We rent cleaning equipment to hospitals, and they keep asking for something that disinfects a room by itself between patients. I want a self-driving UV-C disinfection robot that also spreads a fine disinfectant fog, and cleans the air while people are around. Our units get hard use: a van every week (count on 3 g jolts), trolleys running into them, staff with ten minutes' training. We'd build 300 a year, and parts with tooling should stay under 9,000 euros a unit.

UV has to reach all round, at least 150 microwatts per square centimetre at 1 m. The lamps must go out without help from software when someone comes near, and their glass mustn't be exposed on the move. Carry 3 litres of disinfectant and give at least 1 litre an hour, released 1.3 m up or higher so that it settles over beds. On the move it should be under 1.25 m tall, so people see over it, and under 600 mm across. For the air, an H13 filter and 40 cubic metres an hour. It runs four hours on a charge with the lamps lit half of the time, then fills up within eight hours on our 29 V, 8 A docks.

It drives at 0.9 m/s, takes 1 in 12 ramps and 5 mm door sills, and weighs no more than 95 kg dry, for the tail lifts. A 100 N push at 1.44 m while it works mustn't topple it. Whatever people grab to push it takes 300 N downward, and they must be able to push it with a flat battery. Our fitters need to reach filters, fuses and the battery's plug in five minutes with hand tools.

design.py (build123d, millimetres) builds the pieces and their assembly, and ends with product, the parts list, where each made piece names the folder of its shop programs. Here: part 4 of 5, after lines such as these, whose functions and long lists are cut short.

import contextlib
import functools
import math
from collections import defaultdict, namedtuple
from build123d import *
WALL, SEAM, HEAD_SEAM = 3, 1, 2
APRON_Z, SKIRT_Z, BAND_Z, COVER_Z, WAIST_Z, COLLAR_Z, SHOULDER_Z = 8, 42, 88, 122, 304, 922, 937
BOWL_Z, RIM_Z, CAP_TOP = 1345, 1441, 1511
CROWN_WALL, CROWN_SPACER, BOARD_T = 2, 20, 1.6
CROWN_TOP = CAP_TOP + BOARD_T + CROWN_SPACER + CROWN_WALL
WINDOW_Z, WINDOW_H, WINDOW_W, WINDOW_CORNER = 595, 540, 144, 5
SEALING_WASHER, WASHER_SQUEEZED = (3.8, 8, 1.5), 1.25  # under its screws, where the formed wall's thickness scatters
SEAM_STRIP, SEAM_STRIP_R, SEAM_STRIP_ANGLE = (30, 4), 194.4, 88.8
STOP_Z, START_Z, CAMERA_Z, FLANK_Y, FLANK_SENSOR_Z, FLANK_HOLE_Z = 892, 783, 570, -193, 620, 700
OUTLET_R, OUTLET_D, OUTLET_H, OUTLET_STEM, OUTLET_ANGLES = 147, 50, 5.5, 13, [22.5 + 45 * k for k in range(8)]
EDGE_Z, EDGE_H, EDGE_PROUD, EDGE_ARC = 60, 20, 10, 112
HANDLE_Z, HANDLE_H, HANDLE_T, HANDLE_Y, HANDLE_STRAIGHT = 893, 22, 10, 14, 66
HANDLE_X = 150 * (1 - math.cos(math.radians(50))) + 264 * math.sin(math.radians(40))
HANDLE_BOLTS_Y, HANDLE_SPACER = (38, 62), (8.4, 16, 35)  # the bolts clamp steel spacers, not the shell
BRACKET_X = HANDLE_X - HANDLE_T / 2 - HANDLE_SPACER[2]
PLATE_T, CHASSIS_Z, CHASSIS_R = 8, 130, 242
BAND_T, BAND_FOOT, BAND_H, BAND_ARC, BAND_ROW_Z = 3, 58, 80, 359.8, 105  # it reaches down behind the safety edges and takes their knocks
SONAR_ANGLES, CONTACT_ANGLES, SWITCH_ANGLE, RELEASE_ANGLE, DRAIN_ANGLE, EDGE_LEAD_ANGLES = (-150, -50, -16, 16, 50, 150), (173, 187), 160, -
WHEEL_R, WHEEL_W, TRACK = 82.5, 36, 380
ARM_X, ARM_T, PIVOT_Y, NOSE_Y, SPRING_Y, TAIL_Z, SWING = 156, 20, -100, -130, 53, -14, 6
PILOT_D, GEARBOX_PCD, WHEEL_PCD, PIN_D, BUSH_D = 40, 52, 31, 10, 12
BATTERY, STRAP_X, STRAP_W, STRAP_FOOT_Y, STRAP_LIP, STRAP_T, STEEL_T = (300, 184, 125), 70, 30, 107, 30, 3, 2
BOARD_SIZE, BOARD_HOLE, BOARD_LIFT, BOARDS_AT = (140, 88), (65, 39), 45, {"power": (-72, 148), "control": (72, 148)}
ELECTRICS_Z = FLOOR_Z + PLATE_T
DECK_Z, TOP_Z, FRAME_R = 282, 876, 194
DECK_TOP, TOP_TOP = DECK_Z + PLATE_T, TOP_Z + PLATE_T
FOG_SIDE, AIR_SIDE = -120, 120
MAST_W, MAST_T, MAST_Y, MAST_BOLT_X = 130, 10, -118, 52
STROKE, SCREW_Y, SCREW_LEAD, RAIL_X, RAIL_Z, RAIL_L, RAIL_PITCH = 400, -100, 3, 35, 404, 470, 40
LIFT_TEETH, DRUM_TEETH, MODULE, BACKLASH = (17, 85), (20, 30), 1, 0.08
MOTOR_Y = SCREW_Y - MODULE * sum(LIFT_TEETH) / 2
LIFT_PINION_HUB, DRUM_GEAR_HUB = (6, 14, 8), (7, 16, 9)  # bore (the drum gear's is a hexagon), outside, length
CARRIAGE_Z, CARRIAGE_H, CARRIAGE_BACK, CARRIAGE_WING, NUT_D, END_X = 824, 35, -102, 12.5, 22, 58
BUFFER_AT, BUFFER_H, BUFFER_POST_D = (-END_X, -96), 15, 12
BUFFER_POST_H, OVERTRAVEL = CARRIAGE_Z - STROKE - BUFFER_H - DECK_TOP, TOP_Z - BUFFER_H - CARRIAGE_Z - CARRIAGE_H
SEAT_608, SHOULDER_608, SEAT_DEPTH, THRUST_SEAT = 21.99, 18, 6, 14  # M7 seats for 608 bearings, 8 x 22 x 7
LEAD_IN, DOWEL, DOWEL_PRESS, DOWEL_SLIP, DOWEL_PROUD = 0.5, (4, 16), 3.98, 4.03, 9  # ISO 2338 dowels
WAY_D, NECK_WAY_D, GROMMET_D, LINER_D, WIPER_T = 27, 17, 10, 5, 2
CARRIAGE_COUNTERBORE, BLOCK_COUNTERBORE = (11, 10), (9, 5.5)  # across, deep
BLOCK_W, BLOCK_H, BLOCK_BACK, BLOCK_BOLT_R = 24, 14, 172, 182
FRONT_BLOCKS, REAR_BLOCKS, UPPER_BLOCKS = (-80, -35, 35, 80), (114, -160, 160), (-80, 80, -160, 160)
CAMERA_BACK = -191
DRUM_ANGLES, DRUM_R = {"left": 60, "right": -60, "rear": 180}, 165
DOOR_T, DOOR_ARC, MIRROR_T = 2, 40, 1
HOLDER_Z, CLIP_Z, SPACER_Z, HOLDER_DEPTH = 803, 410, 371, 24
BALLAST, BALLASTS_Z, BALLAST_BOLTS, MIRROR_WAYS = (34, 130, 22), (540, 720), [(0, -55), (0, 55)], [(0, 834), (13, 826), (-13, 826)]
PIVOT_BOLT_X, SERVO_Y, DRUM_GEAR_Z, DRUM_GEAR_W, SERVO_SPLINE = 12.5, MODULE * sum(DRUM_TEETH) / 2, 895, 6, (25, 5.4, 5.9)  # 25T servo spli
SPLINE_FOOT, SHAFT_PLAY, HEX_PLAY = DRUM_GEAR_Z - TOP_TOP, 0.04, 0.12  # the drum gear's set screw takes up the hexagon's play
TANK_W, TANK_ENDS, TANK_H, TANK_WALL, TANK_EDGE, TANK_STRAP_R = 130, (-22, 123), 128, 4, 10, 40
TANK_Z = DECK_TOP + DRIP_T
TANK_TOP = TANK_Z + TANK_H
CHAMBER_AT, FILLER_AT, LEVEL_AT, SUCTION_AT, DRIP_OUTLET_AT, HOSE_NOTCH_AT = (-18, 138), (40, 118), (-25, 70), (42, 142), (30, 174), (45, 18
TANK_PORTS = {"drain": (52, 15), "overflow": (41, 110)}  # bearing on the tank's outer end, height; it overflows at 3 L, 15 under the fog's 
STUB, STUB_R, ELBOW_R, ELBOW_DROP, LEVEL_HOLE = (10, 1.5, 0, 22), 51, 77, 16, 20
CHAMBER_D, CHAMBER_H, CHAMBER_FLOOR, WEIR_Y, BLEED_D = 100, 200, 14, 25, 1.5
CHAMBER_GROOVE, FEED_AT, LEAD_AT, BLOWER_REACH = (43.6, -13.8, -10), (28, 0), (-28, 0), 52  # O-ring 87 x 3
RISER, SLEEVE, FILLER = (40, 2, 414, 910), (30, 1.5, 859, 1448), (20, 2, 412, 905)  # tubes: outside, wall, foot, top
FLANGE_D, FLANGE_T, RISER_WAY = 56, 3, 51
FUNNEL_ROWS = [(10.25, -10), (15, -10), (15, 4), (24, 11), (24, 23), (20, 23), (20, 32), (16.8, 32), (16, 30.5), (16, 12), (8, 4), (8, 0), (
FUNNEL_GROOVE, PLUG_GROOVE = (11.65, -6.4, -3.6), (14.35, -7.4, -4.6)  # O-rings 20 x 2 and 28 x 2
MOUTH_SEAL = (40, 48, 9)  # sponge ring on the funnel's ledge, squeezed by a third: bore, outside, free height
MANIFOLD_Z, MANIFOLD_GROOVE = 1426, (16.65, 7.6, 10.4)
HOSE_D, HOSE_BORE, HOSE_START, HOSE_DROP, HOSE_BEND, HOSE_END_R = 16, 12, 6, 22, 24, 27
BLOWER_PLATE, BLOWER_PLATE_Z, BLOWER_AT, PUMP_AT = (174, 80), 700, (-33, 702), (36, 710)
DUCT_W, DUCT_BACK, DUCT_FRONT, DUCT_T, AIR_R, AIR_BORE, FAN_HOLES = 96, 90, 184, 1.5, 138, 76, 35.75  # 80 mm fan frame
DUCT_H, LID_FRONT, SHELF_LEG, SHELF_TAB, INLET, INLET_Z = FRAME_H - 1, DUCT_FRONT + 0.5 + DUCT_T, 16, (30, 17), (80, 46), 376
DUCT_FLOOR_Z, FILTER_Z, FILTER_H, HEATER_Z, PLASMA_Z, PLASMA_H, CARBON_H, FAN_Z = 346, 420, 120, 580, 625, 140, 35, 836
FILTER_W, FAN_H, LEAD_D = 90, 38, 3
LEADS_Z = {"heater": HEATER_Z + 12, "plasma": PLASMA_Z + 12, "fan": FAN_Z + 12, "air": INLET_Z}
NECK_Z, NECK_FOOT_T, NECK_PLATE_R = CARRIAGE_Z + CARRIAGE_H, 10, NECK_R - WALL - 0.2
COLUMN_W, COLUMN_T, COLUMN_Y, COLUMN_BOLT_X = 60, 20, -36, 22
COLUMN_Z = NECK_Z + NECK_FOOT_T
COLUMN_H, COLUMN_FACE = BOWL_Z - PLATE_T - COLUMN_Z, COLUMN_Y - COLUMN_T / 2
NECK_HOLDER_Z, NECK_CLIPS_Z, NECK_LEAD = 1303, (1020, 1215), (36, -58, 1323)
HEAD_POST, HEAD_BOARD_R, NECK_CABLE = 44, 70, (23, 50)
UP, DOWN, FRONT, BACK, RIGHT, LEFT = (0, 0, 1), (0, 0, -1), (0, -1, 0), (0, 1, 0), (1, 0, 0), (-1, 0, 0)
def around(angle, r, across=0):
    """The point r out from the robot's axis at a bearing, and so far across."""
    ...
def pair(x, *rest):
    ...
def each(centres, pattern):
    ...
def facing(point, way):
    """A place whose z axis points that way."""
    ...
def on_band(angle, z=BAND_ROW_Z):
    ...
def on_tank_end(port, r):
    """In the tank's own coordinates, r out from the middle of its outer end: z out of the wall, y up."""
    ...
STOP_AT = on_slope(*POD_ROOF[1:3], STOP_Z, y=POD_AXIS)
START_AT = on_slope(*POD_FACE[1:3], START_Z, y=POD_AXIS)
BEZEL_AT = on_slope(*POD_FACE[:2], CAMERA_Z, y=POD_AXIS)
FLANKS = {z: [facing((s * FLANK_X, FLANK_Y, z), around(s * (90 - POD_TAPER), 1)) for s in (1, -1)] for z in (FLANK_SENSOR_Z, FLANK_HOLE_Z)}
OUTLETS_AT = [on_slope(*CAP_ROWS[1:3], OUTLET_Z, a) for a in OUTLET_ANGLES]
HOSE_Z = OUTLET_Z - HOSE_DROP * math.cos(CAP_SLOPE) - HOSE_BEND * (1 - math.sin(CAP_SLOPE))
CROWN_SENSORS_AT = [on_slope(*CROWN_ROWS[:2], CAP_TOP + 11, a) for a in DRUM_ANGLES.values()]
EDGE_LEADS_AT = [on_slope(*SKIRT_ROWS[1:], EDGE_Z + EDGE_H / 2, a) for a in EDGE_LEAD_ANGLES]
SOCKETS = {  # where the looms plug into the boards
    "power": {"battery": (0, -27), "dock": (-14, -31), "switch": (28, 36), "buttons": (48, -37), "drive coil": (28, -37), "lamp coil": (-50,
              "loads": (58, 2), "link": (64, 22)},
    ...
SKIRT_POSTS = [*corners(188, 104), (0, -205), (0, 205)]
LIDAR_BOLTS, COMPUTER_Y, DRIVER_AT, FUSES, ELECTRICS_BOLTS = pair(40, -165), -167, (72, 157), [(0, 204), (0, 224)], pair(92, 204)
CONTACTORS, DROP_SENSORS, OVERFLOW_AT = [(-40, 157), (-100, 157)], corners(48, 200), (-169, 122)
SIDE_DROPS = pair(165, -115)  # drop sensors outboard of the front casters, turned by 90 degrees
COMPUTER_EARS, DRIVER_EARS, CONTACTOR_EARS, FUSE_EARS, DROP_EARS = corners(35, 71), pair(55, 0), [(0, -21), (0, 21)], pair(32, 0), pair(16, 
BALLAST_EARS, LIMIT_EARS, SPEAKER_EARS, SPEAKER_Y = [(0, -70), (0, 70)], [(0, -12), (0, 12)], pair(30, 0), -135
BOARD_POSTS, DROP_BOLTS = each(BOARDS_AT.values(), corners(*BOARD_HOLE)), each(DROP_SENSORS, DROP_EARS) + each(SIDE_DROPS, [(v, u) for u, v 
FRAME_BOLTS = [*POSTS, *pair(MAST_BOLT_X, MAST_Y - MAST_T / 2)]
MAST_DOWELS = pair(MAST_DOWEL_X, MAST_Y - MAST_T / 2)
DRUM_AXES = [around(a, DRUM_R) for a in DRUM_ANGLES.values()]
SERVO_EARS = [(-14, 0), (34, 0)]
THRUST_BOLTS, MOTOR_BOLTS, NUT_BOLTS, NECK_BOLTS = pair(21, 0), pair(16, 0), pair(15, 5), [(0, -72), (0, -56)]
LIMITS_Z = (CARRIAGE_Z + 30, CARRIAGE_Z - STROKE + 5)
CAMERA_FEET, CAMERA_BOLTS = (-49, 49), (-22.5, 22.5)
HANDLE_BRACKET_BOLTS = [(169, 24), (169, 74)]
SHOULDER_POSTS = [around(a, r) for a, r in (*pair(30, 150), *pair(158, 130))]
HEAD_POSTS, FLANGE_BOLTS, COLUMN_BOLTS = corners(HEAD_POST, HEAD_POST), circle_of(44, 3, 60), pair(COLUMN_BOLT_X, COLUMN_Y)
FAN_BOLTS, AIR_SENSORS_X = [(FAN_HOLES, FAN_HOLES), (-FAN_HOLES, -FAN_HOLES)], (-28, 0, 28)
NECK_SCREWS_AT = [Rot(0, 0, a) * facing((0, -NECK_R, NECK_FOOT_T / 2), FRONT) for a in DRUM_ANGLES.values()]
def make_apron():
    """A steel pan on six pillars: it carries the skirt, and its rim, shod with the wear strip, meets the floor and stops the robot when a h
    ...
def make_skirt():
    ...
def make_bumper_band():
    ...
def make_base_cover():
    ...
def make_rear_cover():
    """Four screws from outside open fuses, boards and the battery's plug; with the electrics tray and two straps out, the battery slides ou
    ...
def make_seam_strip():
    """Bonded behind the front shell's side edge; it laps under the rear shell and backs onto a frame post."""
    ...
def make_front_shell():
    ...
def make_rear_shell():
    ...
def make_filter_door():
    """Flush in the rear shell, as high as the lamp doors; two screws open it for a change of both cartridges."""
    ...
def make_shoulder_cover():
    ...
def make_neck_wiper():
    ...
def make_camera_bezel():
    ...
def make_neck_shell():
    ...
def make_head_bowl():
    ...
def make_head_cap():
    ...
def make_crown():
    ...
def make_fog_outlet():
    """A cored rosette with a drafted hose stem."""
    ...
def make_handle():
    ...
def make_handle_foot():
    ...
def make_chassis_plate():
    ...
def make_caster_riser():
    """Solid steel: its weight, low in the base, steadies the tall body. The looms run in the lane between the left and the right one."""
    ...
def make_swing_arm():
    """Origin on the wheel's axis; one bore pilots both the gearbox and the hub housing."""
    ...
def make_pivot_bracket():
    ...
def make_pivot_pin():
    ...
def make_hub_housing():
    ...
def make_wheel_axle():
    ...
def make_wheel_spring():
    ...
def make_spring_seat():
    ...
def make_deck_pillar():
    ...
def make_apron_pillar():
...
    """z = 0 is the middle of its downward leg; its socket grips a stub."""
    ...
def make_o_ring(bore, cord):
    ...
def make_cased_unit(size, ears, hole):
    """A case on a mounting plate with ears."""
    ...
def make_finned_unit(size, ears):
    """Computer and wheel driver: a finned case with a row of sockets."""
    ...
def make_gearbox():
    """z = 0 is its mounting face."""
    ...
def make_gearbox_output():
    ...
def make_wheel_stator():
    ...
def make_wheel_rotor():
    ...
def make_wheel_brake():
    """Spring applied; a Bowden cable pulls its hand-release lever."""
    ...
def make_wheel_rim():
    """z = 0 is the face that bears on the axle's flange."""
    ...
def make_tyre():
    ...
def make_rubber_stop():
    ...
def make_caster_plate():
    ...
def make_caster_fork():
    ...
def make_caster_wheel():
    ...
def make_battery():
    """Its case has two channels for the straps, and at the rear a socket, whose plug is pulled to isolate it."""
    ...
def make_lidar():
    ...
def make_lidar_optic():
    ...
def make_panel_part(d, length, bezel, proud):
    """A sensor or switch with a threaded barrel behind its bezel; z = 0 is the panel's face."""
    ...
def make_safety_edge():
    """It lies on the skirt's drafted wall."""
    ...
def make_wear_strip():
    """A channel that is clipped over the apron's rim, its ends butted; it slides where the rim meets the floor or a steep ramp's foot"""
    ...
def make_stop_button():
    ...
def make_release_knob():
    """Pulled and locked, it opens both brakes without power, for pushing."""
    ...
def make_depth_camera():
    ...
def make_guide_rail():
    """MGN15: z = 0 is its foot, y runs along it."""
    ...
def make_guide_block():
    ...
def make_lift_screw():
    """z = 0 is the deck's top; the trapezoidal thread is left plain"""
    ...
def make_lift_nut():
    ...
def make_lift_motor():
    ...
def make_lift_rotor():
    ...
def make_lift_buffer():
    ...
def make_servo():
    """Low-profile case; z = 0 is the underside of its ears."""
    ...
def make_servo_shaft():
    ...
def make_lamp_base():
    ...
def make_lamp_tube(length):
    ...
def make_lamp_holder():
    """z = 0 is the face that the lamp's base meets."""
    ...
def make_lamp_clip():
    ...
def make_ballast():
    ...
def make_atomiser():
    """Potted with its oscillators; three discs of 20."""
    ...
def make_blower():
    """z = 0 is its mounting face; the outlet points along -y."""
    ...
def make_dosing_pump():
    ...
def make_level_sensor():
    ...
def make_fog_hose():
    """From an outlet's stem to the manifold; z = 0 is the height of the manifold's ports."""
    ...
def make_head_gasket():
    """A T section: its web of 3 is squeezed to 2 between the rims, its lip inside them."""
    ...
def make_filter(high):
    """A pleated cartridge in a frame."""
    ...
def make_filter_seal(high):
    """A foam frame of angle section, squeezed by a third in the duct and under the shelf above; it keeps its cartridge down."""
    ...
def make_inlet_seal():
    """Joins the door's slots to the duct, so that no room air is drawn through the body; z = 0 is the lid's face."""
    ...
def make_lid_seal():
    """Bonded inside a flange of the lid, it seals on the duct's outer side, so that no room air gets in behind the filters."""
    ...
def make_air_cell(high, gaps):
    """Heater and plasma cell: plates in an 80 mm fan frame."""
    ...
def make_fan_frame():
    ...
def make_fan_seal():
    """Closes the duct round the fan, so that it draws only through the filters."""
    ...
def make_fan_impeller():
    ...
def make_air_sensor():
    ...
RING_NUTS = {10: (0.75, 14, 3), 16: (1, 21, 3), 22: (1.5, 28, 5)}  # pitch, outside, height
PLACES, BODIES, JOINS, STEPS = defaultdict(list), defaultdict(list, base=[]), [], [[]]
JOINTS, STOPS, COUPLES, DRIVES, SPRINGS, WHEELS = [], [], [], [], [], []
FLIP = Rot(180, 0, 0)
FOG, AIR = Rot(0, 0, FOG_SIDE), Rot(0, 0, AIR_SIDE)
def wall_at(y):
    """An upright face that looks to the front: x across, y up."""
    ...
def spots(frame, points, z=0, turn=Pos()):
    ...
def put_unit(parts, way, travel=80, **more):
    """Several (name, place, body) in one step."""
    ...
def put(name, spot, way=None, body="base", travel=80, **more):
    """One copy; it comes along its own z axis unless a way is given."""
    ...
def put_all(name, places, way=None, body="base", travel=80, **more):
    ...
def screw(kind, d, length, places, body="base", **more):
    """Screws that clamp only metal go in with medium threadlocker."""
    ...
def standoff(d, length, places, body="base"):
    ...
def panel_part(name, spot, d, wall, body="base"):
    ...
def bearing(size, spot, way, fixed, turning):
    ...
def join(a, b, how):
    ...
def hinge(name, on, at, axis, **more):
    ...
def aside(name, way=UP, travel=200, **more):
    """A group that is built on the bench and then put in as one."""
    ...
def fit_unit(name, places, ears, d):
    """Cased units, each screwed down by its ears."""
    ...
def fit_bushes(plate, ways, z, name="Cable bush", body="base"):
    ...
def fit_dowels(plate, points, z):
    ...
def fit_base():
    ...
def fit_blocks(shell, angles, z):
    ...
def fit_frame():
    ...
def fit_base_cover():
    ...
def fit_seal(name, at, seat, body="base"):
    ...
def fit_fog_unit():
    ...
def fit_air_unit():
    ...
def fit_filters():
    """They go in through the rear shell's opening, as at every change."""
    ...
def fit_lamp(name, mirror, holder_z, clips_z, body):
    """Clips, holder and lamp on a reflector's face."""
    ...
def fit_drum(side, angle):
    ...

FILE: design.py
def fit_top_plate():
    top = Pos(0, 0, TOP_TOP)
    with aside("top plate", travel=620):
        plate = put("Top plate", Pos(0, 0, TOP_Z))
        STOPS.append({"joint": "neck lift", "at": OVERTRAVEL, "between": ["Carriage-1", put("Lift buffer", Pos(*BUFFER_AT, TOP_Z) * FLIP)]})
        fit_dowels(plate, MAST_DOWELS, TOP_Z - DOWEL_PROUD)
    screw("Cap", 5, 20, spots(top, FRAME_BOLTS))
    shafts = [(axis, f"{side} lamp housing", f"Upper pivot-{k}") for k, (axis, side) in enumerate(zip(DRUM_AXES, DRUM_ANGLES), 1)]
    for axis, body, shaft in [*shafts, ((0, SCREW_Y), "lift screw", "Lift screw-1")]:
        outer, inner = bearing(608, Pos(*axis, TOP_TOP - SEAT_DEPTH), UP, "base", body)
        join(outer, plate, "press")
        join(inner, shaft, "press")
    for side, angle in DRUM_ANGLES.items():
        body, horn, at = f"{side} lamp housing", f"{side} servo", Rot(0, 0, angle) * Pos(0, -DRUM_R)
        gear_at, servo_at = at * Pos(0, 0, DRUM_GEAR_Z) * Rot(0, 0, -90), at * Pos(0, SERVO_Y, TOP_TOP)
        shaft_at = servo_at * Rot(0, 0, 90 + 180 / DRUM_TEETH[0])
        servo = put_unit([("Servo", servo_at, "base"), ("Servo shaft", shaft_at, horn)], UP)
        screw("Button", 3, 8, spots(servo_at, SERVO_EARS, EAR_T))
        gear = put("Drum gear", gear_at, body=body)
        screw("Set", 3, 4, [gear_at * facing((0, (DRUM_GEAR_HUB[0] - HEX_PLAY) / 2 + 4, -5), BACK)], body)
        pinion = put("Servo pinion", shaft_at * Pos(0, 0, SPLINE_FOOT), body=horn)
        put("Washer", shaft_at * Pos(0, 0, SPLINE_FOOT + DRUM_GEAR_W), body=horn)
        screw("Button", 3, 8, [shaft_at * Pos(0, 0, SPLINE_FOOT + DRUM_GEAR_W + 0.5)], horn)
        hinge(horn, "base", servo_at.position, UP)
        COUPLES.append({"follows": horn, "drive": body, "ratio": -DRUM_TEETH[1] / DRUM_TEETH[0], "between": [pinion, gear]})
        DRIVES.append({"joint": body, "by": servo, "rated": 1, "peak": 1.4, "speed": 45})
    fit_unit("Speaker", [top * Pos(0, SPEAKER_Y)], SPEAKER_EARS, 3)
    funnel = Pos(*around(FOG_SIDE, *FILLER_AT[::-1]), FILLER[3])
    with aside("funnel", travel=60):
        put("Filler funnel", funnel)
        fit_seal("Funnel seal", funnel, FUNNEL_GROOVE)
        put("Mouth seal", funnel * Pos(0, 0, (FUNNEL_ROWS[4][1] + SHOULDER_Z - WALL - FILLER[3] - MOUTH_SEAL[2]) / 2), travel=20)
    join(put("Air collar", AIR * Pos(0, -AIR_R, TOP_TOP)), plate, "glue")


def fit_neck():
    foot, face = Pos(0, 0, NECK_Z), wall_at(COLUMN_FACE - MIRROR_T)
    with aside("neck", travel=150):
        fit_bushes(put("Neck foot", foot, body="neck"), [NECK_CABLE], NECK_Z, "Neck bush", "neck")
        put("Neck column", Pos(0, COLUMN_Y, COLUMN_Z), body="neck")
        screw("Cap", 6, 25, spots(foot, COLUMN_BOLTS, turn=FLIP), "neck")
        put("Neck reflector", Pos(0, 0, COLUMN_Z), FRONT, "neck")
        put("Grommet", facing(NECK_LEAD, RIGHT), body="neck", travel=20)
        fit_lamp("Neck lamp", face, NECK_HOLDER_Z, NECK_CLIPS_Z, "neck")
        screw("Button", 3, 35, [face * Pos(0, NECK_HOLDER_Z, HOLDER_DEPTH)], "neck")
        fit_bushes(put("Neck top plate", Pos(0, 0, BOWL_Z - PLATE_T), body="neck", travel=130), [NECK_CABLE], BOWL_Z - PLATE_T, "Neck bush", "neck")
        screw("Countersunk", 6, 20, spots(Pos(), COLUMN_BOLTS, BOWL_Z), "neck")
        put("Neck shell", foot, body="neck", travel=620)
        for spot in NECK_SCREWS_AT:
            screw("Button", 3, 10, [foot * spot], "neck")
    screw("Cap", 6, 35, spots(Pos(), NECK_BOLTS, CARRIAGE_Z + CARRIAGE_COUNTERBORE[1], FLIP), "neck", path=[[0, 0, -50], [260, -60, 0]])
    with aside("sliding duct", travel=520):
        join(put("Fog sleeve", Pos(0, 0, SLEEVE[2]), body="neck"), put("Sleeve flange", Pos(0, 0, BOWL_Z), body="neck", travel=120), "weld")  # TIG, from above
    screw("Button", 3, 10, spots(Pos(), FLANGE_BOLTS, BOWL_Z + FLANGE_T), "neck")


def fit_shells():
    front = wall_at(MAST_Y - MAST_T)
    put_all("Handle bracket", [Pos(0, 0, HANDLE_Z) * Rot(0, turn, 0) for turn in (0, 180)])
    screw("Cap", 5, 25, spots(Pos(), [p for x, y in HANDLE_BRACKET_BOLTS for p in pair(x, y)], TOP_TOP + 18))
    with aside("camera", FRONT, 40):
        put("Camera bracket", front * Pos(0, CAMERA_Z))
        put("Depth camera", wall_at(CAMERA_BACK) * Pos(0, CAMERA_Z))
        screw("Button", 3, 8, spots(wall_at(CAMERA_BACK), [(0, CAMERA_Z + v) for v in CAMERA_BOLTS], -STEEL_T, FLIP))
    screw("Button", 4, 10, spots(front, [(0, CAMERA_Z + v) for v in CAMERA_FEET], STEEL_T))
    for name, s, lower, upper in (("Front shell", -1, FRONT_BLOCKS, UPPER_BLOCKS[:2]), ("Rear shell", 1, REAR_BLOCKS, UPPER_BLOCKS[2:])):
        with aside(name.lower(), path=[[0, 0, 6], [0, s * 260, 0]]):
            shell = put(name, Pos())
            fit_blocks(shell, lower, WAIST_Z)
            fit_blocks(shell, upper, TOP_TOP)
            if s < 0:
                panel_part("Stop button", STOP_AT, 22, WALL + 0.2)
                panel_part("Start button", START_AT, 22, WALL + 0.22)
                for spot in FLANKS[FLANK_SENSOR_Z]:
                    panel_part("Presence sensor", spot, 10, WALL)
                join(put("Camera bezel", BEZEL_AT), shell, "glue")
                for angle in (SEAM_STRIP_ANGLE, -SEAM_STRIP_ANGLE):
                    join(put("Seam strip", Rot(0, 0, angle) * Pos(0, -SEAM_STRIP_R, WINDOW_Z), (*around(angle, -1), 0), travel=30), shell, "glue")
    screw("Cap", 5, 20, spots(Pos(), [around(a, BLOCK_BOLT_R) for a in UPPER_BLOCKS], TOP_TOP + BLOCK_H))
    for turn, way in ((0, RIGHT), (180, LEFT)):
        put("Handle foot", Pos(0, 0, HANDLE_Z) * Rot(0, turn, 0), way)
        put_all("Handle spacer", [facing((way[0] * BRACKET_X, y, HANDLE_Z), way) for y in HANDLE_BOLTS_Y])
    put("Handle", Pos(0, 0, HANDLE_Z), BACK, travel=260)
    for s in (1, -1):
        screw("Button", 8, 60, [facing((s * (HANDLE_X + HANDLE_T / 2), y, HANDLE_Z), (s, 0, 0)) for y in HANDLE_BOLTS_Y])
    standoff(4, SHOULDER_Z - WALL - TOP_TOP, spots(Pos(), SHOULDER_POSTS, TOP_TOP))
    with aside("shoulder", travel=560):
        join(put("Shoulder cover", Pos()), put("Neck wiper", Pos(0, 0, SHOULDER_Z - WALL) * FLIP), "glue")
    screw("Button", 4, 10, spots(Pos(), SHOULDER_POSTS, SHOULDER_Z))
    mouth = Pos(*around(FOG_SIDE, *FILLER_AT[::-1]), SHOULDER_Z)
    with aside("plug", travel=30):
        plug, seal = put("Filler plug", mouth), fit_seal("Plug seal", mouth, PLUG_GROOVE)
        for gripped in (plug, "Filler funnel-1"):
            join(seal, gripped, "press")  # held by the O-ring's friction and pulled by hand


def fit_head():
    top = Pos(0, 0, CAP_TOP)
    bowl = put("Head bowl", Pos(), body="neck", travel=130)
    standoff(4, CAP_TOP - BOWL_Z - 2 * WALL, spots(Pos(), HEAD_POSTS, BOWL_Z + WALL), "neck")
    put("Head gasket", Pos(0, 0, RIM_Z), body="neck")
    with aside("cap"):
        cap = put("Head cap", Pos(), body="neck")
        outlets = [put("Fog outlet", spot, body="neck") for spot in OUTLETS_AT]
        with aside("manifold", DOWN):
            manifold = put("Manifold", Pos(0, 0, MANIFOLD_Z), body="neck")
            fit_seal("Manifold seal", Pos(0, 0, MANIFOLD_Z), MANIFOLD_GROOVE, "neck")
            for angle, outlet in zip(OUTLET_ANGLES, outlets):
                hose = put("Fog hose", Rot(0, 0, angle) * Pos(0, 0, HOSE_Z), (*around(angle, 1), 0), "neck", 20)
                join(outlet, cap, "glue")
                join(hose, outlet, "press")
                join(hose, manifold, "press")
        screw("Button", 5, 16, [top], "neck")
        for k, spot in enumerate(OUTLETS_AT, 1):
            join(put("Hose tie", spot * Pos(0, 0, -14), body="neck", in_place="tied"), f"Fog hose-{k}", "tie")
    put("Head board", top, body="neck")
    put_all("Crown spacer", spots(top, HEAD_POSTS, BOARD_T), body="neck")
    with aside("crown", travel=50):
        put("Crown", Pos(), body="neck")
        for spot in CROWN_SENSORS_AT:
            panel_part("Crown sensor", spot, 10, CROWN_WALL + 0.3, "neck")
    screw("Button", 4, 35, spots(Pos(), HEAD_POSTS, CROWN_TOP), "neck")


def fit_skirt():
    under = Pos(0, 0, SKIRT_Z - WALL)
    with aside("skirt", DOWN, 110):
        apron = put("Apron", Pos())
        join(put("Wear strip", Pos(), DOWN, travel=20), apron, "clamp")
        # In the open, ahead of each caster and outboard of the front ones; at speed the depth camera sees a step from 0.6 m
        put_all("Drop sensor", spots(under, DROP_SENSORS, turn=FLIP) + spots(under, SIDE_DROPS, turn=FLIP * Rot(0, 0, 90)))
        screw("Button", 3, 6, spots(under, DROP_BOLTS, -EAR_T, FLIP))
        skirt = put("Skirt", Pos())
        panel_part("Overflow valve", under * Pos(*OVERFLOW_AT) * FLIP, 10, 2 * WALL)
        for turn, way in ((0, FRONT), (180, BACK)):
            join(put("Safety edge", Rot(0, 0, turn) * Pos(0, 0, EDGE_Z), way), skirt, "glue")
    screw("Button", 6, 16, spots(under, SKIRT_POSTS, turn=FLIP))


def fit_all():
    fit_base()
    fit_frame()
    fit_fog_unit()
    fit_air_unit()
    fit_neck()
    for side, angle in DRUM_ANGLES.items():
        fit_drum(side, angle)
    fit_top_plate()
    fit_base_cover()
    fit_shells()
    fit_filters()
    fit_head()
    fit_skirt()


def copies(name, piece):
    return [place * piece for place in PLACES[name]]


# ---- Looms

def cable(d, *points, finish="black rubber"):
    """Through (x, y, z) on the base; a body's name puts the points after it on that body."""
    body, run = "base", []
    for point in points:
        if isinstance(point, str):
            body = point
        else:
            run.append((body, Vector(point)))
    legs = [(b - a) * (b - a).length for (_, a), (_, b) in zip(run, run[1:])]
    ways = [(a + b).normalized() for a, b in zip([legs[0], *legs], [*legs, legs[-1]])]
    return {"d": d, "finish": finish, "through": [[on, list(point), list(way)] for (on, point), way in zip(run, ways)]}


def within(frame, *points):
    return [tuple((frame * Pos(*point)).position) for point in points]


def plug(board, name):
    """A cable's first two points: in its socket, and over its plug."""
    (x, y), = each([BOARDS_AT[board]], [SOCKETS[board][name]])
    z = ELECTRICS_Z + BOARD_LIFT + BOARD_T
    return [(x, y, z + 2), (x, y, z + 22)]


RED, PTFE = {"finish": "red rubber"}, {"finish": "white plastic"}


def flipped(s, *points):
    return [(s * x, y, z) for x, y, z in points]


def up_mast(s, lane):
    """From the boards over the battery and through the deck."""
    return flipped(s, (58 + lane, 104, 264), (58 + lane, 75, 272), (58 + lane, -135, 271), (58 + lane, -160, 286), (55 + lane, -161, 340))


def to_band(s):
    return flipped(s, (54, 207, 204), (54, 214, 150), (54, 211, 122))


def behind(spot, depth):
    return within(spot, (0, 0, -depth - 12), (0, 0, -depth))


def supply_looms():
    """Single cores: 6 across is 6 mm2, 5 is 4 mm2, 4 is 2.5 mm2."""
    beside = lambda points, dy: [(x, y + dy, z) for x, y, z in points]
    up_to_lamps = lambda lane, x: [*up_mast(-1, lane), (x - 20, -158, 420), (x - 20, -142, 700), (x, -140, 760), (x, -140, 790)]
    runs = [
        cable(5, (18, 204, 166), (18, 201, 180), (18, 214, 193), (18, 227, 180), (18, 224, 166), **RED),  # main fuse to the branch fuses
        cable(5, (-24, 224, 162), (-42, 216, 164), (-46, 196, 166), (-46, 170, 166), **RED),  # 30 A fuse to the drive contactor
        cable(5, (-27, 165, 178), (5, 175, 180), (20, 200, 180), (32, 216, 174), (42, 204, 160), (42, 185, 159), **RED),  # on to the wheel driver
        cable(5, (24, 206, 158), (42, 220, 154), (59, 212, 157), (60, 185, 159)),  # its return
        cable(4, (-24, 228, 156), (-70, 224, 160), (-98, 196, 166), (-100, 170, 166), **RED),  # 15 A fuse to the lamp contactor
        cable(4, (-100, 144, 170), (-100, 112, 172), (-100, 98, 188), (-95, 101, 225), (-68, 112, 248), *up_to_lamps(0, -8), **RED),
        cable(4, (-12, 197, 160), (-16, 120, 164), (-36, 98, 186), (-42, 102, 225), (-50, 112, 248), *up_to_lamps(-4, 0)),  # the lamps' return
        cable(3, (24, 98, 237), (28, 118, 240), (62, 170, 238), *plug("control", "battery")[::-1]),  # the battery's CAN
        cable(5, *plug("power", "link"), (-14, 170, 232), (0, 170, 247), (14, 170, 232), *plug("control", "link")[::-1]),
        cable(3, *plug("power", "switch"), (-20, 200, 226), (35, 204, 222), *to_band(1), *behind(on_band(SWITCH_ANGLE), 24)),
        cable(4, *plug("power", "buttons"), (-36, 118, 240), *up_mast(-1, 5), (-60, -161, 800), *behind(STOP_AT, 45), **RED),
        cable(3, *behind(STOP_AT, 45)[::-1], (12, -166, 830), *behind(START_AT, 28), **RED)]
    for s, colour in ((1, RED), (-1, {})):
        runs += [
            cable(6, (s * 6, 98, 237), (s * 6, 122, 240), (s * 6, 172, 258), (s * 6, 200, 228), (s * 6, 204, 166), **colour),  # battery to main fuse and bus
            cable(5, (-16 + 4 * s, 204, 166), (-18 + 4 * s, 203, 215), (-40 + 4 * s, 170, 240), (-68 + 3 * s, 134, 234), *beside(plug("power", "battery"), 2.5 * s)[::-1], **colour),
            cable(4, *beside([*plug("power", "loads"), (-2, 149, 228), *plug("control", "loads")[::-1]], 2.5 * s), **colour),
            cable(4, *plug("power", "dock"), (-80, 135, 236 + 3 * s), (s * 46, 192, 226), *to_band(s), (s * 40, 206, 108), *behind(on_band(180 - 7 * s), 18), **colour)]
    for name, (x, y) in zip(("drive coil", "lamp coil"), CONTACTORS):
        u = plug("power", name)[0][0]
        runs.append(cable(2.5, *plug("power", name), (u, 104, 222), (u, 97, 214), (u, 98, 180), (x, y - 32, 160), (x, y - 13, 160)))
    return runs


def base_looms():
    forward = lambda lane: [(120, 112, 232 + lane), (140, 108, 262), (138, 75, 270 + lane), (158, 30, 270), (163, -75, 200 + lane), (138, -125, 180 + lane)]
    computer = lambda y: [(112, COMPUTER_Y + y, 156), (92, COMPUTER_Y + y, 151), (58, COMPUTER_Y + y, 151)]
    runs = [
        cable(3, *plug("control", "driver"), (62, 198, 222), (96, 212, 178), (102, 203, 160), (102, 185, 159)),  # CAN, and the safety edges' stop input
        cable(4, *plug("power", "computer"), (-88, 122, 240), (0, 140, 266), (90, 125, 240), *forward(0), *computer(30)),
        cable(3, *plug("control", "computer"), (78, 166, 232), *forward(5), *computer(10)),  # CAN
        cable(4, *computer(-30)[::-1], (112, -185, 182), (60, -160, 188), (12, -155, 192), (0, -155, 210)),  # lidar
        cable(3, *computer(-10)[::-1], (114, -160, 186), (92, -124, 204), (78, -124, 250), (66, -150, 272), (62, -167, 292), (40, -180, 420), (0, -200, 500), (0, -203, 525)),  # depth camera
        cable(2.5, (22, -205, 112), (24, -218, 84), *behind(EDGE_LEADS_AT[0], 0)),
        cable(2.5, *plug("control", "sensors"), (-30, 204, 222), *to_band(-1), (-34, 216, 82), *behind(EDGE_LEADS_AT[1], 0))]
    for s, side in ((1, "left"), (-1, "right")):
        driver = [(82, 185, 159), (80, 206, 158), (60, 213, 150)] if s > 0 else [(66, 185, 159), (64, 212, 164), (30, 232, 178), (-25, 230, 178), (-50, 215, 160)]
        front = [*plug("control", "sensors"), (30, 160, 236), (38, 108, 262), (38, 75, 270), (50, -85, 267), (42, -104, 240), (s * 4, -108, 170), (s * 4, -108, 134), (s * 14, -135, 120)]
        runs += [
            cable(6, *driver, *flipped(s, (51, 209, 134), (42, 203, 118), (22, 186, 121), (18, 172, 125), (18, 144, 125), (19, 128, 123), (24, 98, 114), (55, 60, 100)),
                  f"{side} swing arm", (s * 72, 35, WHEEL_R)),  # motor, brake and encoder
            cable(4, *behind(on_band(RELEASE_ANGLE), 24)[1:], (-69, 195, 100), (-58, 179, 86), (-42, 150, 68), (s * 40, 85, 54), f"{side} swing arm", (s * 47, 35, 44), (s * 47, 1, 44)),  # the brake's Bowden cable
            cable(2.5, *plug("control", "sensors"), (s * 38, 200, 222), *to_band(s), (s * 72, 193, 116), (s * 96, 182, 108), *behind(on_band(s * SONAR_ANGLES[-1]), 16)),
            cable(2.5, *front, (s * 30, -190, 114), *behind(on_band(s * SONAR_ANGLES[3]), 16)),
            cable(2.5, *behind(on_band(s * SONAR_ANGLES[3]), 16)[::-1], *((*around(s * a, r), BAND_ROW_Z) for a, r in ((22, 212), (38, 226), (46, 213))), *behind(on_band(s * SONAR_ANGLES[4]), 16)),
            cable(2.5, *front, *flipped(s, (24, -162, 88), (48, -174, 42), (48, -182, 29), (48, -195, 28))),  # drop sensors
            cable(2.5, *behind(on_band(s * SONAR_ANGLES[4]), 16)[1:], *flipped(s, (169, -143, 102), (165, -147, 82), (162, -138, 61), (155, -118, 54),
                                                                             (148, -102, 48), (150, -103, 33), (160, -108, 28))),  # the outboard ones
            cable(2.5, *plug("control", "sensors"), (s * 38, 200, 222), *to_band(s), *flipped(s, (50, 180, 80), (48, 172, 42), (48, 182, 29), (48, 195, 28)))]
    return runs

def body_looms():
    runs = [
        cable(4, *plug("control", "lift"), (100, 114, 240), *up_mast(1, 0), (34, -160, 378), (18, MOTOR_Y, 378)),
        cable(2.5, *plug("control", "limits"), (90, 114, 240), *up_mast(1, 9), (70, -135, 405), (70, -116, 425), (64, -110, LIMITS_Z[1])),
        cable(2.5, (64, -110, LIMITS_Z[1]), (69, -118, 460), (69, -118, 830), (64, -110, LIMITS_Z[0])),
        cable(3, *plug("control", "pod"), (115, 150, 238), *up_mast(1, 4), (68, -161, 740), *behind(START_AT, 28)),
        cable(2.5, *behind(START_AT, 28)[::-1], (-30, -166, 840), (-22, -162, 888), (-15, -150, 894)),  # speaker
        *(cable(2.5, *behind(START_AT, 28)[::-1], (s * 55, -175, 690), *behind(FLANKS[FLANK_SENSOR_Z][s < 0], 9)) for s in (1, -1)),
        cable(3.5, (18, -140, 790), (22, -140, 760), (42, -142, 725), (42, -142, 698), **PTFE)]  # to the neck's ballast
    for side, angle in DRUM_ANGLES.items():  # two PTFE wires of 0.5 mm2 twist in the hollow pivot; each lamp has a four-core lead from its own ballast
        s, at, body = (1 if angle == 60 else -1), Rot(0, 0, angle) * Pos(0, -DRUM_R), f"{side} lamp housing"
        detour = [(*around(a, r), 910) for a, r in ((-40, 115), (-80, 94), (-120, 91), (-160, 96), (-176, 130))] if side == "rear" else [(s * 105, -118, 912)]
        fuse_x, low, high = {"left": 18, "right": -18, "rear": -6}[side], *(z + BALLAST[1] / 2 - 2 for z in BALLASTS_Z)
        runs += [
            cable(3.5, (fuse_x, -142, 812), (s * 30, -150, 840), (s * 46, -162, 865), (s * 52, -158, 898), *detour, *within(at, (0, 10, 922), (0, 0, 908)),
                  body, *within(at, (0, 0, 854), (0, -5, 843), (0, 5, 834), (0, 18, 822), (0, 18, high)), **PTFE),
            cable(3.5, body, *within(at, (0, 18, BALLASTS_Z[1] - BALLAST[1] / 2 + 2), (0, 18, low)), **PTFE),
            cable(4, body, *within(at, (13, 18, high), (13, 18, 813), (13, 5, 826), (13, -8, 811)), **PTFE),
            cable(4, body, *within(at, (-11, 22, low), (-13, 23, 615), (-21, 23, 650), (-21, 23, 785), (-13, 19, 813), (-13, 5, 826), (-13, -8, 811)), **PTFE),
            cable(2.5, *plug("control", f"{side} servo"), (118, 136, 240), (s * 72, 125, 262), *up_mast(s, 7), (s * 62, -160, 870), (s * 58, -150, 896),
                  *(detour[:4] if side == "rear" else [(s * 70, -105, 900)]), *within(at, (18, SERVO_Y + 22, 892), (18, SERVO_Y + 10, 890)))]
    for k, (name, z) in enumerate(LEADS_Z.items()):
        x = -59 - 3 * k
        runs.append(cable(LEAD_D, *plug("control", name), (100, 112, 256), (112, 75, 272), *within(AIR, (x + 14, -112, 273), (x, -106, 286), (x, -112, 310), (x, -AIR_R + 4, 345),
                                                                                                  (x, -AIR_R, z - 12), (-52, -AIR_R, z), (-40, -AIR_R, z))))
    for x in AIR_SENSORS_X:
        runs.append(cable(2.5, *within(AIR, (-40, -AIR_R, INLET_Z), (x, -124, INLET_Z + 10), (x, -106, INLET_Z + 14))))
    head = [(*NECK_CABLE, CAP_TOP + 6), (26, 34, CAP_TOP + 17), (*SOCKETS["head"]["neck"], CAP_TOP + 4)]
    lamp = [(48, 20, 1290), (58, -30, 1316), (54, -51, 1322), (43, -58, 1323), (28, -58, 1323), (18, -59, 1320), (14, -59, 1312)]
    for x, start, end in ((57, [*plug("control", "head"), (100, 160, 240), (64, 114, 262)], head),
                          (63, [(42, -142, 572), (44, -150, 520), (52, -166, 400), (58, -166, 330), (58, -163, 284), (72, -130, 273), (74, 60, 270), (62, 98, 270)], lamp)):
        # the neck's loop hangs in a trough in place of a drag chain
        loop = within(AIR, (x + 6, -106, 288), (x, -165, 370), (x, -172, 690), (x, -154, 710), (x, -136, 690), (x, -136, 620), (x, -108, 590))
        runs.append(cable(4.5, *start, *loop, "neck", *within(AIR, (x, -80, 815), (47, -65, 838), (34, -49, 843)), (*NECK_CABLE, 865), (*NECK_CABLE, 1250), *end))
    for side, spot in zip(DRUM_ANGLES, CROWN_SENSORS_AT):
        runs.append(cable(2, "neck", (*SOCKETS["head"][side], CAP_TOP + 4), *behind(spot, 9)))
    return runs


def fog_looms():
    up = lambda name, lane: [*plug("control", name), (40, 138, 246), (-45, 142 + lane, 266), *within(FOG, (-84, -128 - lane, 286), (-78, -138 - lane, 325), (-77, -139 - lane, 410))]
    (x, r), lid = CHAMBER_AT, TANK_TOP + CHAMBER_H
    elbow = lambda port, *zs: [(*within(FOG * on_tank_end(port, ELBOW_R), (0, 0, 0))[0][:2], z) for z in (TANK_Z + TANK_PORTS[port][1] - ELBOW_DROP, *zs)]
    drip = around(FOG_SIDE, *DRIP_OUTLET_AT[::-1])
    return [
        cable(3, *up("fog", 5), *within(FOG, (-78, -144, 664), (-66, -140, 694))),
        cable(5, *up("mist", 0), *within(FOG, (-77, -136, 640), (-62, -136, 661), (x + LEAD_AT[0], -r, lid + 27), (x + LEAD_AT[0], -r, 520), (x - 31, -r + 2, 460))),
        cable(2.5, *up("pump", 8), *within(FOG, (-76, -145, 625), (-62, -147, 642), (-45, -160, 650), (0, -164, 660), (18, -160, 695))),
        cable(2.5, *up("level", -4), *within(FOG, (-72, -118, 432), (-56, -88, 438), (-38, -74, 440), (LEVEL_AT[0], -LEVEL_AT[1], TANK_TOP + 9))),
        cable(6, *within(FOG, (SUCTION_AT[0], -SUCTION_AT[1], TANK_Z + 7), (SUCTION_AT[0], -SUCTION_AT[1], 620), (PUMP_AT[0] + 8, -142, PUMP_AT[1] - 24)), **PTFE),
        cable(6, *within(FOG, (PUMP_AT[0] - 8, -142, PUMP_AT[1] - 24), (26, -142, 674), (12, -r, 650), (x + FEED_AT[0], -r, lid + 14)), **PTFE),
        cable(11, *elbow("overflow", 280), (-184, 72, 232), (-180, 108, 196), (-167, 114, 150), (-166.5, 114, 122), (*OVERFLOW_AT, 80), (*OVERFLOW_AT, 56), **PTFE),
        cable(11, *elbow("drain", 270), (-194, 62, 220), (-188, 116, 206), (-162, 126, 180), (-157, 119.5, 140), (-157, 128, 115), *behind(on_band(DRAIN_ANGLE), 24)[1:], **PTFE),
        cable(11, (*drip, TANK_Z - STUB[3]), (*drip, 258), (-180, 84, 212), (-170, 104, 184), (-157, 108.5, 150), (-156.5, 108.5, 122), (-146, 94, 70), (-145, 93, 30), **PTFE)]


def looms():
    # Plugs, and the ties on mast, posts and loop guard, are not drawn
    return [*supply_looms(), *base_looms(), *body_looms(), *fog_looms()]


if __name__ == "__main__":
    fit_all()
    assembly = Compound(children=[
        *copies("Skirt", make_skirt()),  # Skirt
        *copies("Base cover", make_base_cover()),  # Base cover
        *copies("Rear cover", make_rear_cover()),  # Rear cover
        *copies("Front shell", make_front_shell()),  # Front shell
        *copies("Rear shell", make_rear_shell()),  # Rear shell
        *copies("Shoulder cover", make_shoulder_cover()),  # Shoulder cover
        *copies("Neck shell", make_neck_shell()),  # Neck shell
        *copies("Head bowl", make_head_bowl()),  # Head bowl
        *copies("Head cap", make_head_cap()),  # Head cap
        *copies("Fog outlet", make_fog_outlet()),  # Fog outlet
        *copies("Apron", make_apron()),  # Apron
        *copies("Shell block", make_shell_block()),  # Shell block
        *copies("Cover block", make_cover_block()),  # Cover block
        *copies("Crown", make_crown()),  # Crown
        *copies("Camera bezel", make_camera_bezel()),  # Camera bezel
        *copies("Neck wiper", make_neck_wiper()),  # Neck wiper
        *copies("Chassis plate", make_chassis_plate()),  # Chassis plate
        *copies("Bumper band", make_bumper_band()),  # Bumper band
        *copies("Lidar tray", make_lidar_tray()),  # Lidar tray
        *copies("Battery strap", make_battery_strap()),  # Battery strap
        *copies("Camera bracket", make_camera_bracket()),  # Camera bracket
        *copies("Deck pillar", make_deck_pillar()),  # Deck pillar
        *copies("Apron pillar", make_apron_pillar()),  # Apron pillar
        *copies("Electrics tray", make_electrics_tray()),  # Electrics tray
        *copies("Cover lug", make_cover_lug()),  # Cover lug
        *copies("Seam strip", make_seam_strip()),  # Seam strip
        *copies("Buffer post", make_buffer_post()),  # Buffer post
        *copies("Wheel axle", make_wheel_axle()),  # Wheel axle
        *copies("Pivot pin", make_pivot_pin()),  # Pivot pin
        *copies("Lift pinion", make_lift_pinion()),  # Lift pinion
        *copies("Lower pivot", make_lower_pivot()),  # Lower pivot
        *copies("Upper pivot", make_upper_pivot()),  # Upper pivot
        *copies("Sleeve flange", make_sleeve_flange()),  # Sleeve flange
        *copies("Tank strap", make_tank_strap()),  # Tank strap
        *copies("Wheel spring", make_wheel_spring()),  # Wheel spring
        *copies("Swing arm", make_swing_arm()),  # Swing arm
        *copies("Pivot bracket", make_pivot_bracket()),  # Pivot bracket
        *copies("Hub housing", make_hub_housing()),  # Hub housing
        *copies("Deck", make_deck()),  # Deck
        *copies("Top plate", make_top_plate()),  # Top plate
        *copies("Mast", make_mast()),  # Mast
        *copies("Frame post", make_frame_post()),  # Frame post
        *copies("Bearing block", make_bearing_block()),  # Bearing block
        *copies("Carriage", make_carriage()),  # Carriage
        *copies("Caster riser", make_caster_riser()),  # Caster riser
        *copies("Handle bracket", make_handle_bracket()),  # Handle bracket
        *copies("Drum plate", make_drum_plate()),  # Drum plate
        *copies("Drum bar", make_drum_bar()),  # Drum bar
        *copies("Neck foot", make_neck_foot()),  # Neck foot
        *copies("Neck top plate", make_neck_top_plate()),  # Neck top plate
        *copies("Neck column", make_neck_column()),  # Neck column
        *copies("Handle foot", make_handle_foot()),  # Handle foot
        *copies("Handle", make_handle()),  # Handle
        *copies("Lamp door", make_lamp_door()),  # Lamp door
        *copies("Filter door", make_filter_door()),  # Filter door
        *copies("Air duct", make_air_duct()),  # Air duct
        *copies("Duct lid", make_duct_lid()),  # Duct lid
        *copies("Duct floor", make_duct_floor()),  # Duct floor
        *copies("Duct shelf", make_duct_shelf()),  # Duct shelf
        *copies("Blower plate", make_blower_plate()),  # Blower plate
        *copies("Loop guard", make_loop_guard()),  # Loop guard
        *copies("Reflector", make_reflector()),  # Reflector
        *copies("Lamp strap", make_lamp_strap()),  # Lamp strap
        *copies("Neck reflector", make_neck_reflector()),  # Neck reflector
        *copies("Spring seat", make_spring_seat()),  # Spring seat
        *copies("Contact bush", make_contact_bush()),  # Contact bush
        *copies("Lift gear", make_lift_gear()),  # Lift gear
        *copies("Servo pinion", make_servo_pinion()),  # Servo pinion
        *copies("Drum gear", make_drum_gear()),  # Drum gear
        *copies("Charging contact", make_charging_contact()),  # Charging contact
        *copies("Tank", make_tank()),  # Tank
        *copies("Drip tray", make_drip_tray()),  # Drip tray
        *copies("Hose stub", make_hose_stub()),  # Hose stub
        *copies("Fog chamber", make_fog_chamber()),  # Fog chamber
        *copies("Chamber floor", make_chamber_floor()),  # Chamber floor
        *copies("Chamber lid", make_chamber_lid()),  # Chamber lid
        *copies("Weir pipe", make_weir_pipe()),  # Weir pipe
        *copies("Fog riser", make_fog_riser()),  # Fog riser
        *copies("Fog sleeve", make_fog_sleeve()),  # Fog sleeve
        *copies("Filler pipe", make_filler_pipe()),  # Filler pipe
        *copies("Duct gland", make_duct_gland()),  # Duct gland
        *copies("Manifold", make_manifold()),  # Manifold
        *copies("Filler funnel", make_filler_funnel()),  # Filler funnel
        *copies("Filler plug", make_filler_plug()),  # Filler plug
        *copies("Power board", make_power_board()),  # Power board
        *copies("Control board", make_control_board()),  # Control board
        *copies("Head board", make_head_board()),  # Head board
        *copies("Wheel gearbox", make_gearbox()),  # Wheel gearbox
        *copies("Gearbox output", make_gearbox_output()),  # Gearbox output
        *copies("Wheel stator", make_wheel_stator()),  # Wheel stator
        *copies("Wheel rotor", make_wheel_rotor()),  # Wheel rotor
        *copies("Wheel brake", make_wheel_brake()),  # Wheel brake
        *copies("Wheel encoder", make_ring(8, 44, 16)),  # Wheel encoder
        *copies("Wheel rim", make_wheel_rim()),  # Wheel rim
        *copies("Tyre", make_tyre()),  # Tyre
        *copies("Caster plate", make_caster_plate()),  # Caster plate
        *copies("Caster fork", make_caster_fork()),  # Caster fork
        *copies("Caster wheel", make_caster_wheel()),  # Caster wheel
        *copies("Bearing 608 inner", make_ring(8, 12.5, 7)),  # Bearing 608 inner
        *copies("Bearing 608 outer", make_ring(13, 22, 7)),  # Bearing 608 outer
        *copies("Bearing 6003 inner", make_ring(17, 22.8, 10)),  # Bearing 6003 inner
        *copies("Bearing 6003 outer", make_ring(23.3, 35, 10)),  # Bearing 6003 outer
        *copies("Pivot bush", make_ring(PIN_D + 0.02, BUSH_D + 0.03, ARM_T)),  # Pivot bush
        *copies("Axle circlip", make_clip(16.2, 21, 1, 4)),  # Axle circlip
        *copies("Pin clip", make_clip(8, 16, 1, 6.8)),  # Pin clip
        *copies("Rubber stop", make_rubber_stop()),  # Rubber stop
        *copies("Lock nut", make_lock_nut()),  # Lock nut
        *copies("Insert", make_insert()),  # Insert
        *copies("Clinch nut", make_clinch_nut()),  # Clinch nut
        *copies("Dowel", make_dowel()),  # Dowel
        *copies("Washer", make_ring(3.2, 7, 0.5)),  # Washer
        *copies("Cable gland", make_cable_gland()),  # Cable gland
        *copies("Cable bush", make_cable_bush(WAY_D)),  # Cable bush
        *copies("Neck bush", make_cable_bush(NECK_WAY_D)),  # Neck bush
        *copies("Tank grommet", make_grommet(TANK_WALL + 0.3, 5.5)),  # Tank grommet
        *copies("Level grommet", make_grommet(TANK_WALL + 0.3, 15.5, LEVEL_HOLE)),  # Level grommet
        *copies("Band grommet", make_grommet(BAND_T, 4)),  # Band grommet
        *copies("Duct grommet", make_grommet(DUCT_T, LEAD_D)),  # Duct grommet
        *copies("Sealing washer", make_ring(*SEALING_WASHER)),  # Sealing washer
        *copies("Cable clip", make_cable_clip()),  # Cable clip
        *copies("Grommet", make_grommet(DUCT_T, 6)),  # Grommet
        *copies("Pivot liner", make_pivot_liner()),  # Pivot liner
        *copies("Battery", make_battery()),  # Battery
        *copies("Main fuse", make_cased_unit((52, 18, 22), FUSE_EARS, 4.5)),  # Main fuse
        *copies("Branch fuses", make_cased_unit((52, 18, 22), FUSE_EARS, 4.5)),  # Branch fuses
        *copies("Lamp fuses", make_cased_unit((52, 30, 22), FUSE_EARS, 4.5)),  # Lamp fuses
        *copies("Contactor", make_cased_unit((30, 30, 40), CONTACTOR_EARS, 4.5)),  # Contactor
        *copies("Computer", make_finned_unit((90, 130, 40), COMPUTER_EARS)),  # Computer
        *copies("Wheel driver", make_finned_unit((98, 70, 28), DRIVER_EARS)),  # Wheel driver
        *copies("Lidar", make_lidar()),  # Lidar
        *copies("Lidar optic", make_lidar_optic()),  # Lidar optic
        *copies("Depth camera", make_depth_camera()),  # Depth camera
        *copies("Drop sensor", make_cased_unit((24, 13, 20), DROP_EARS, 3.4)),  # Drop sensor
        *copies("Safety edge", make_safety_edge()),  # Safety edge
        *copies("Wear strip", make_wear_strip()),  # Wear strip
        *copies("Ultrasonic sensor", make_panel_part(16, 16, 20, 2)),  # Ultrasonic sensor
        *copies("Main switch", make_panel_part(16, 24, 19, 3)),  # Main switch
        *copies("Release knob", make_release_knob()),  # Release knob
        *copies("Drain coupling", make_panel_part(16, 24, 20, 3)),  # Drain coupling
        *copies("Overflow valve", make_panel_part(10, 18, 14, 4)),  # Overflow valve
        *copies("Presence sensor", make_panel_part(10, 9, 13, 3)),  # Presence sensor
        *copies("Crown sensor", make_panel_part(10, 9, 20, 4)),  # Crown sensor
        *copies("Start button", make_panel_part(22, 28, 27, 2.5)),  # Start button
        *copies("Stop button", make_stop_button()),  # Stop button
        *copies("Ring nut M10", make_ring(10, *RING_NUTS[10][1:])),  # Ring nut M10
        *copies("Ring nut M16", make_ring(16, *RING_NUTS[16][1:])),  # Ring nut M16
        *copies("Ring nut M22", make_ring(22, *RING_NUTS[22][1:])),  # Ring nut M22
        *copies("Guide rail", make_guide_rail()),  # Guide rail
        *copies("Guide block", make_guide_block()),  # Guide block
        *copies("Lift screw", make_lift_screw()),  # Lift screw
        *copies("Lift nut", make_lift_nut()),  # Lift nut
        *copies("Lift motor", make_lift_motor()),  # Lift motor
        *copies("Lift rotor", make_lift_rotor()),  # Lift rotor
        *copies("Lift buffer", make_lift_buffer()),  # Lift buffer
        *copies("Limit sensor", make_cased_unit((12, 16, 14), LIMIT_EARS, 3.4)),  # Limit sensor
        *copies("Ballast", make_ballast()),  # Ballast
        *copies("Neck ballast", make_cased_unit((38, 130, 25), BALLAST_EARS, 4.5)),  # Neck ballast
        *copies("Speaker", make_cased_unit((52, 30, 18), SPEAKER_EARS, 3.4)),  # Speaker
        *copies("Servo", make_servo()),  # Servo
        *copies("Servo shaft", make_servo_shaft()),  # Servo shaft
        *copies("Body lamp base", make_lamp_base()),  # Body lamp base
        *copies("Body lamp tube", make_lamp_tube(410)),  # Body lamp tube
        *copies("Neck lamp base", make_lamp_base()),  # Neck lamp base
        *copies("Neck lamp tube", make_lamp_tube(320)),  # Neck lamp tube
        *copies("Lamp holder", make_lamp_holder()),  # Lamp holder
        *copies("Lamp clip", make_lamp_clip()),  # Lamp clip
        *copies("Strap spacer", make_ring(3.4, 8, HOLDER_DEPTH)),  # Strap spacer
        *copies("Deck spacer", make_ring(5.3, 16, WAIST_Z - DECK_TOP)),  # Deck spacer
        *copies("Handle spacer", make_ring(*HANDLE_SPACER)),  # Handle spacer
        *copies("Contact spacer", make_ring(6.4, 20, 5)),  # Contact spacer
        *copies("Crown spacer", make_ring(4.3, 8, CROWN_SPACER)),  # Crown spacer
        *copies("Blower", make_blower()),  # Blower
        *copies("Atomiser", make_atomiser()),  # Atomiser
        *copies("Hose elbow", make_hose_elbow()),  # Hose elbow
        *copies("Dosing pump", make_dosing_pump()),  # Dosing pump
        *copies("Level sensor", make_level_sensor()),  # Level sensor
        *copies("Gland seal", make_o_ring(30, 2)),  # Gland seal
        *copies("Manifold seal", make_o_ring(30, 2)),  # Manifold seal
        *copies("Chamber seal", make_o_ring(87, 3)),  # Chamber seal
        *copies("Mouth seal", make_ring(*MOUTH_SEAL)),  # Mouth seal
        *copies("Funnel seal", make_o_ring(20, 2)),  # Funnel seal
        *copies("Plug seal", make_o_ring(28, 2)),  # Plug seal
        *copies("Tube fitting", make_tube_fitting()),  # Tube fitting
        *copies("Blower hose", make_ring(19, 25, 36)),  # Blower hose
        *copies("Hose clip", make_ring(24.4, 26, 7)),  # Hose clip
        *copies("Hose tie", make_ring(HOSE_D - 0.2, HOSE_D + 1.8, 2.5)),  # Hose tie
        *copies("Fog hose", make_fog_hose()),  # Fog hose
        *copies("Head gasket", make_head_gasket()),  # Head gasket
        *copies("Particle filter", make_filter(FILTER_H)),  # Particle filter
        *copies("Particle filter seal", make_filter_seal(FILTER_H)),  # Particle filter seal
        *copies("Carbon filter", make_filter(CARBON_H)),  # Carbon filter
        *copies("Carbon filter seal", make_filter_seal(CARBON_H)),  # Carbon filter seal
        *copies("Air heater", make_air_cell(26, 14)),  # Air heater
        *copies("Plasma cell", make_air_cell(PLASMA_H, 8)),  # Plasma cell
        *copies("Fan frame", make_fan_frame()),  # Fan frame
        *copies("Fan impeller", make_fan_impeller()),  # Fan impeller
        *copies("Fan seal", make_fan_seal()),  # Fan seal
        *copies("Air collar", make_ring(AIR_BORE, 84, SHOULDER_Z - WALL - TOP_TOP)),  # Air collar
        *copies("Inlet seal", make_inlet_seal()),  # Inlet seal
        *copies("Lid seal", make_lid_seal()),  # Lid seal
        *copies("Particle sensor", make_air_sensor()),  # Particle sensor
        *copies("Humidity sensor", make_air_sensor()),  # Humidity sensor
        *copies("Peroxide sensor", make_air_sensor()),  # Peroxide sensor
        *copies("Countersunk screw M8x25", make_countersunk_screw(8, 25)),  # Countersunk screw M8x25
        *copies("Button screw M3x8", make_button_screw(3, 8)),  # Button screw M3x8
        *copies("Cap screw M5x16", make_cap_screw(5, 16)),  # Cap screw M5x16
        *copies("Button screw M5x16", make_button_screw(5, 16)),  # Button screw M5x16
        *copies("Cap screw M5x35", make_cap_screw(5, 35)),  # Cap screw M5x35
        *copies("Button screw M5x12", make_button_screw(5, 12)),  # Button screw M5x12
        *copies("Button screw M4x8", make_button_screw(4, 8)),  # Button screw M4x8
        *copies("Cap screw M6x20", make_cap_screw(6, 20)),  # Cap screw M6x20
        *copies("Cap screw M5x50", make_cap_screw(5, 50)),  # Cap screw M5x50
        *copies("Button screw M5x8", make_button_screw(5, 8)),  # Button screw M5x8
        *copies("Standoff M3x45", make_standoff(3, 45)),  # Standoff M3x45
        *copies("Standoff M4x12", make_standoff(4, 12)),  # Standoff M4x12
        *copies("Standoff M4x70", make_standoff(4, 70)),  # Standoff M4x70
        *copies("Button screw M4x10", make_button_screw(4, 10)),  # Button screw M4x10
        *copies("Cap screw M5x25", make_cap_screw(5, 25)),  # Cap screw M5x25
        *copies("Cap screw M3x12", make_cap_screw(3, 12)),  # Cap screw M3x12
        *copies("Set screw M3x4", make_set_screw(3, 4)),  # Set screw M3x4
        *copies("Cap screw M4x16", make_cap_screw(4, 16)),  # Cap screw M4x16
        *copies("Cap screw M3x16", make_cap_screw(3, 16)),  # Cap screw M3x16
        *copies("Cap screw M5x20", make_cap_screw(5, 20)),  # Cap screw M5x20
        *copies("Tapping screw 2.9x6.5", make_tapping_screw(2.9, 6.5)),  # Tapping screw 2.9x6.5
        *copies("Button screw M3x6", make_button_screw(3, 6)),  # Button screw M3x6
        *copies("Cap screw M6x25", make_cap_screw(6, 25)),  # Cap screw M6x25
        *copies("Button screw M3x35", make_button_screw(3, 35)),  # Button screw M3x35
        *copies("Countersunk screw M6x20", make_countersunk_screw(6, 20)),  # Countersunk screw M6x20
        *copies("Button screw M3x10", make_button_screw(3, 10)),  # Button screw M3x10
        *copies("Cap screw M6x35", make_cap_screw(6, 35)),  # Cap screw M6x35
        *copies("Button screw M4x16", make_button_screw(4, 16)),  # Button screw M4x16
        *copies("Button screw M8x60", make_button_screw(8, 60)),  # Button screw M8x60
        *copies("Standoff M4x50", make_standoff(4, 50)),  # Standoff M4x50
        *copies("Standoff M4x160", make_standoff(4, 160)),  # Standoff M4x160
        *copies("Button screw M4x35", make_button_screw(4, 35)),  # Button screw M4x35
        *copies("Tapping screw 2.9x9.5", make_tapping_screw(2.9, 9.5)),  # Tapping screw 2.9x9.5
        *copies("Button screw M6x16", make_button_screw(6, 16)),  # Button screw M6x16
    ])

    housings = lambda angle: {f"{side} lamp housing": angle for side in DRUM_ANGLES}
    product = {
        "name": "UV-C and dry-fog disinfection robot",
        "yearly": 300,
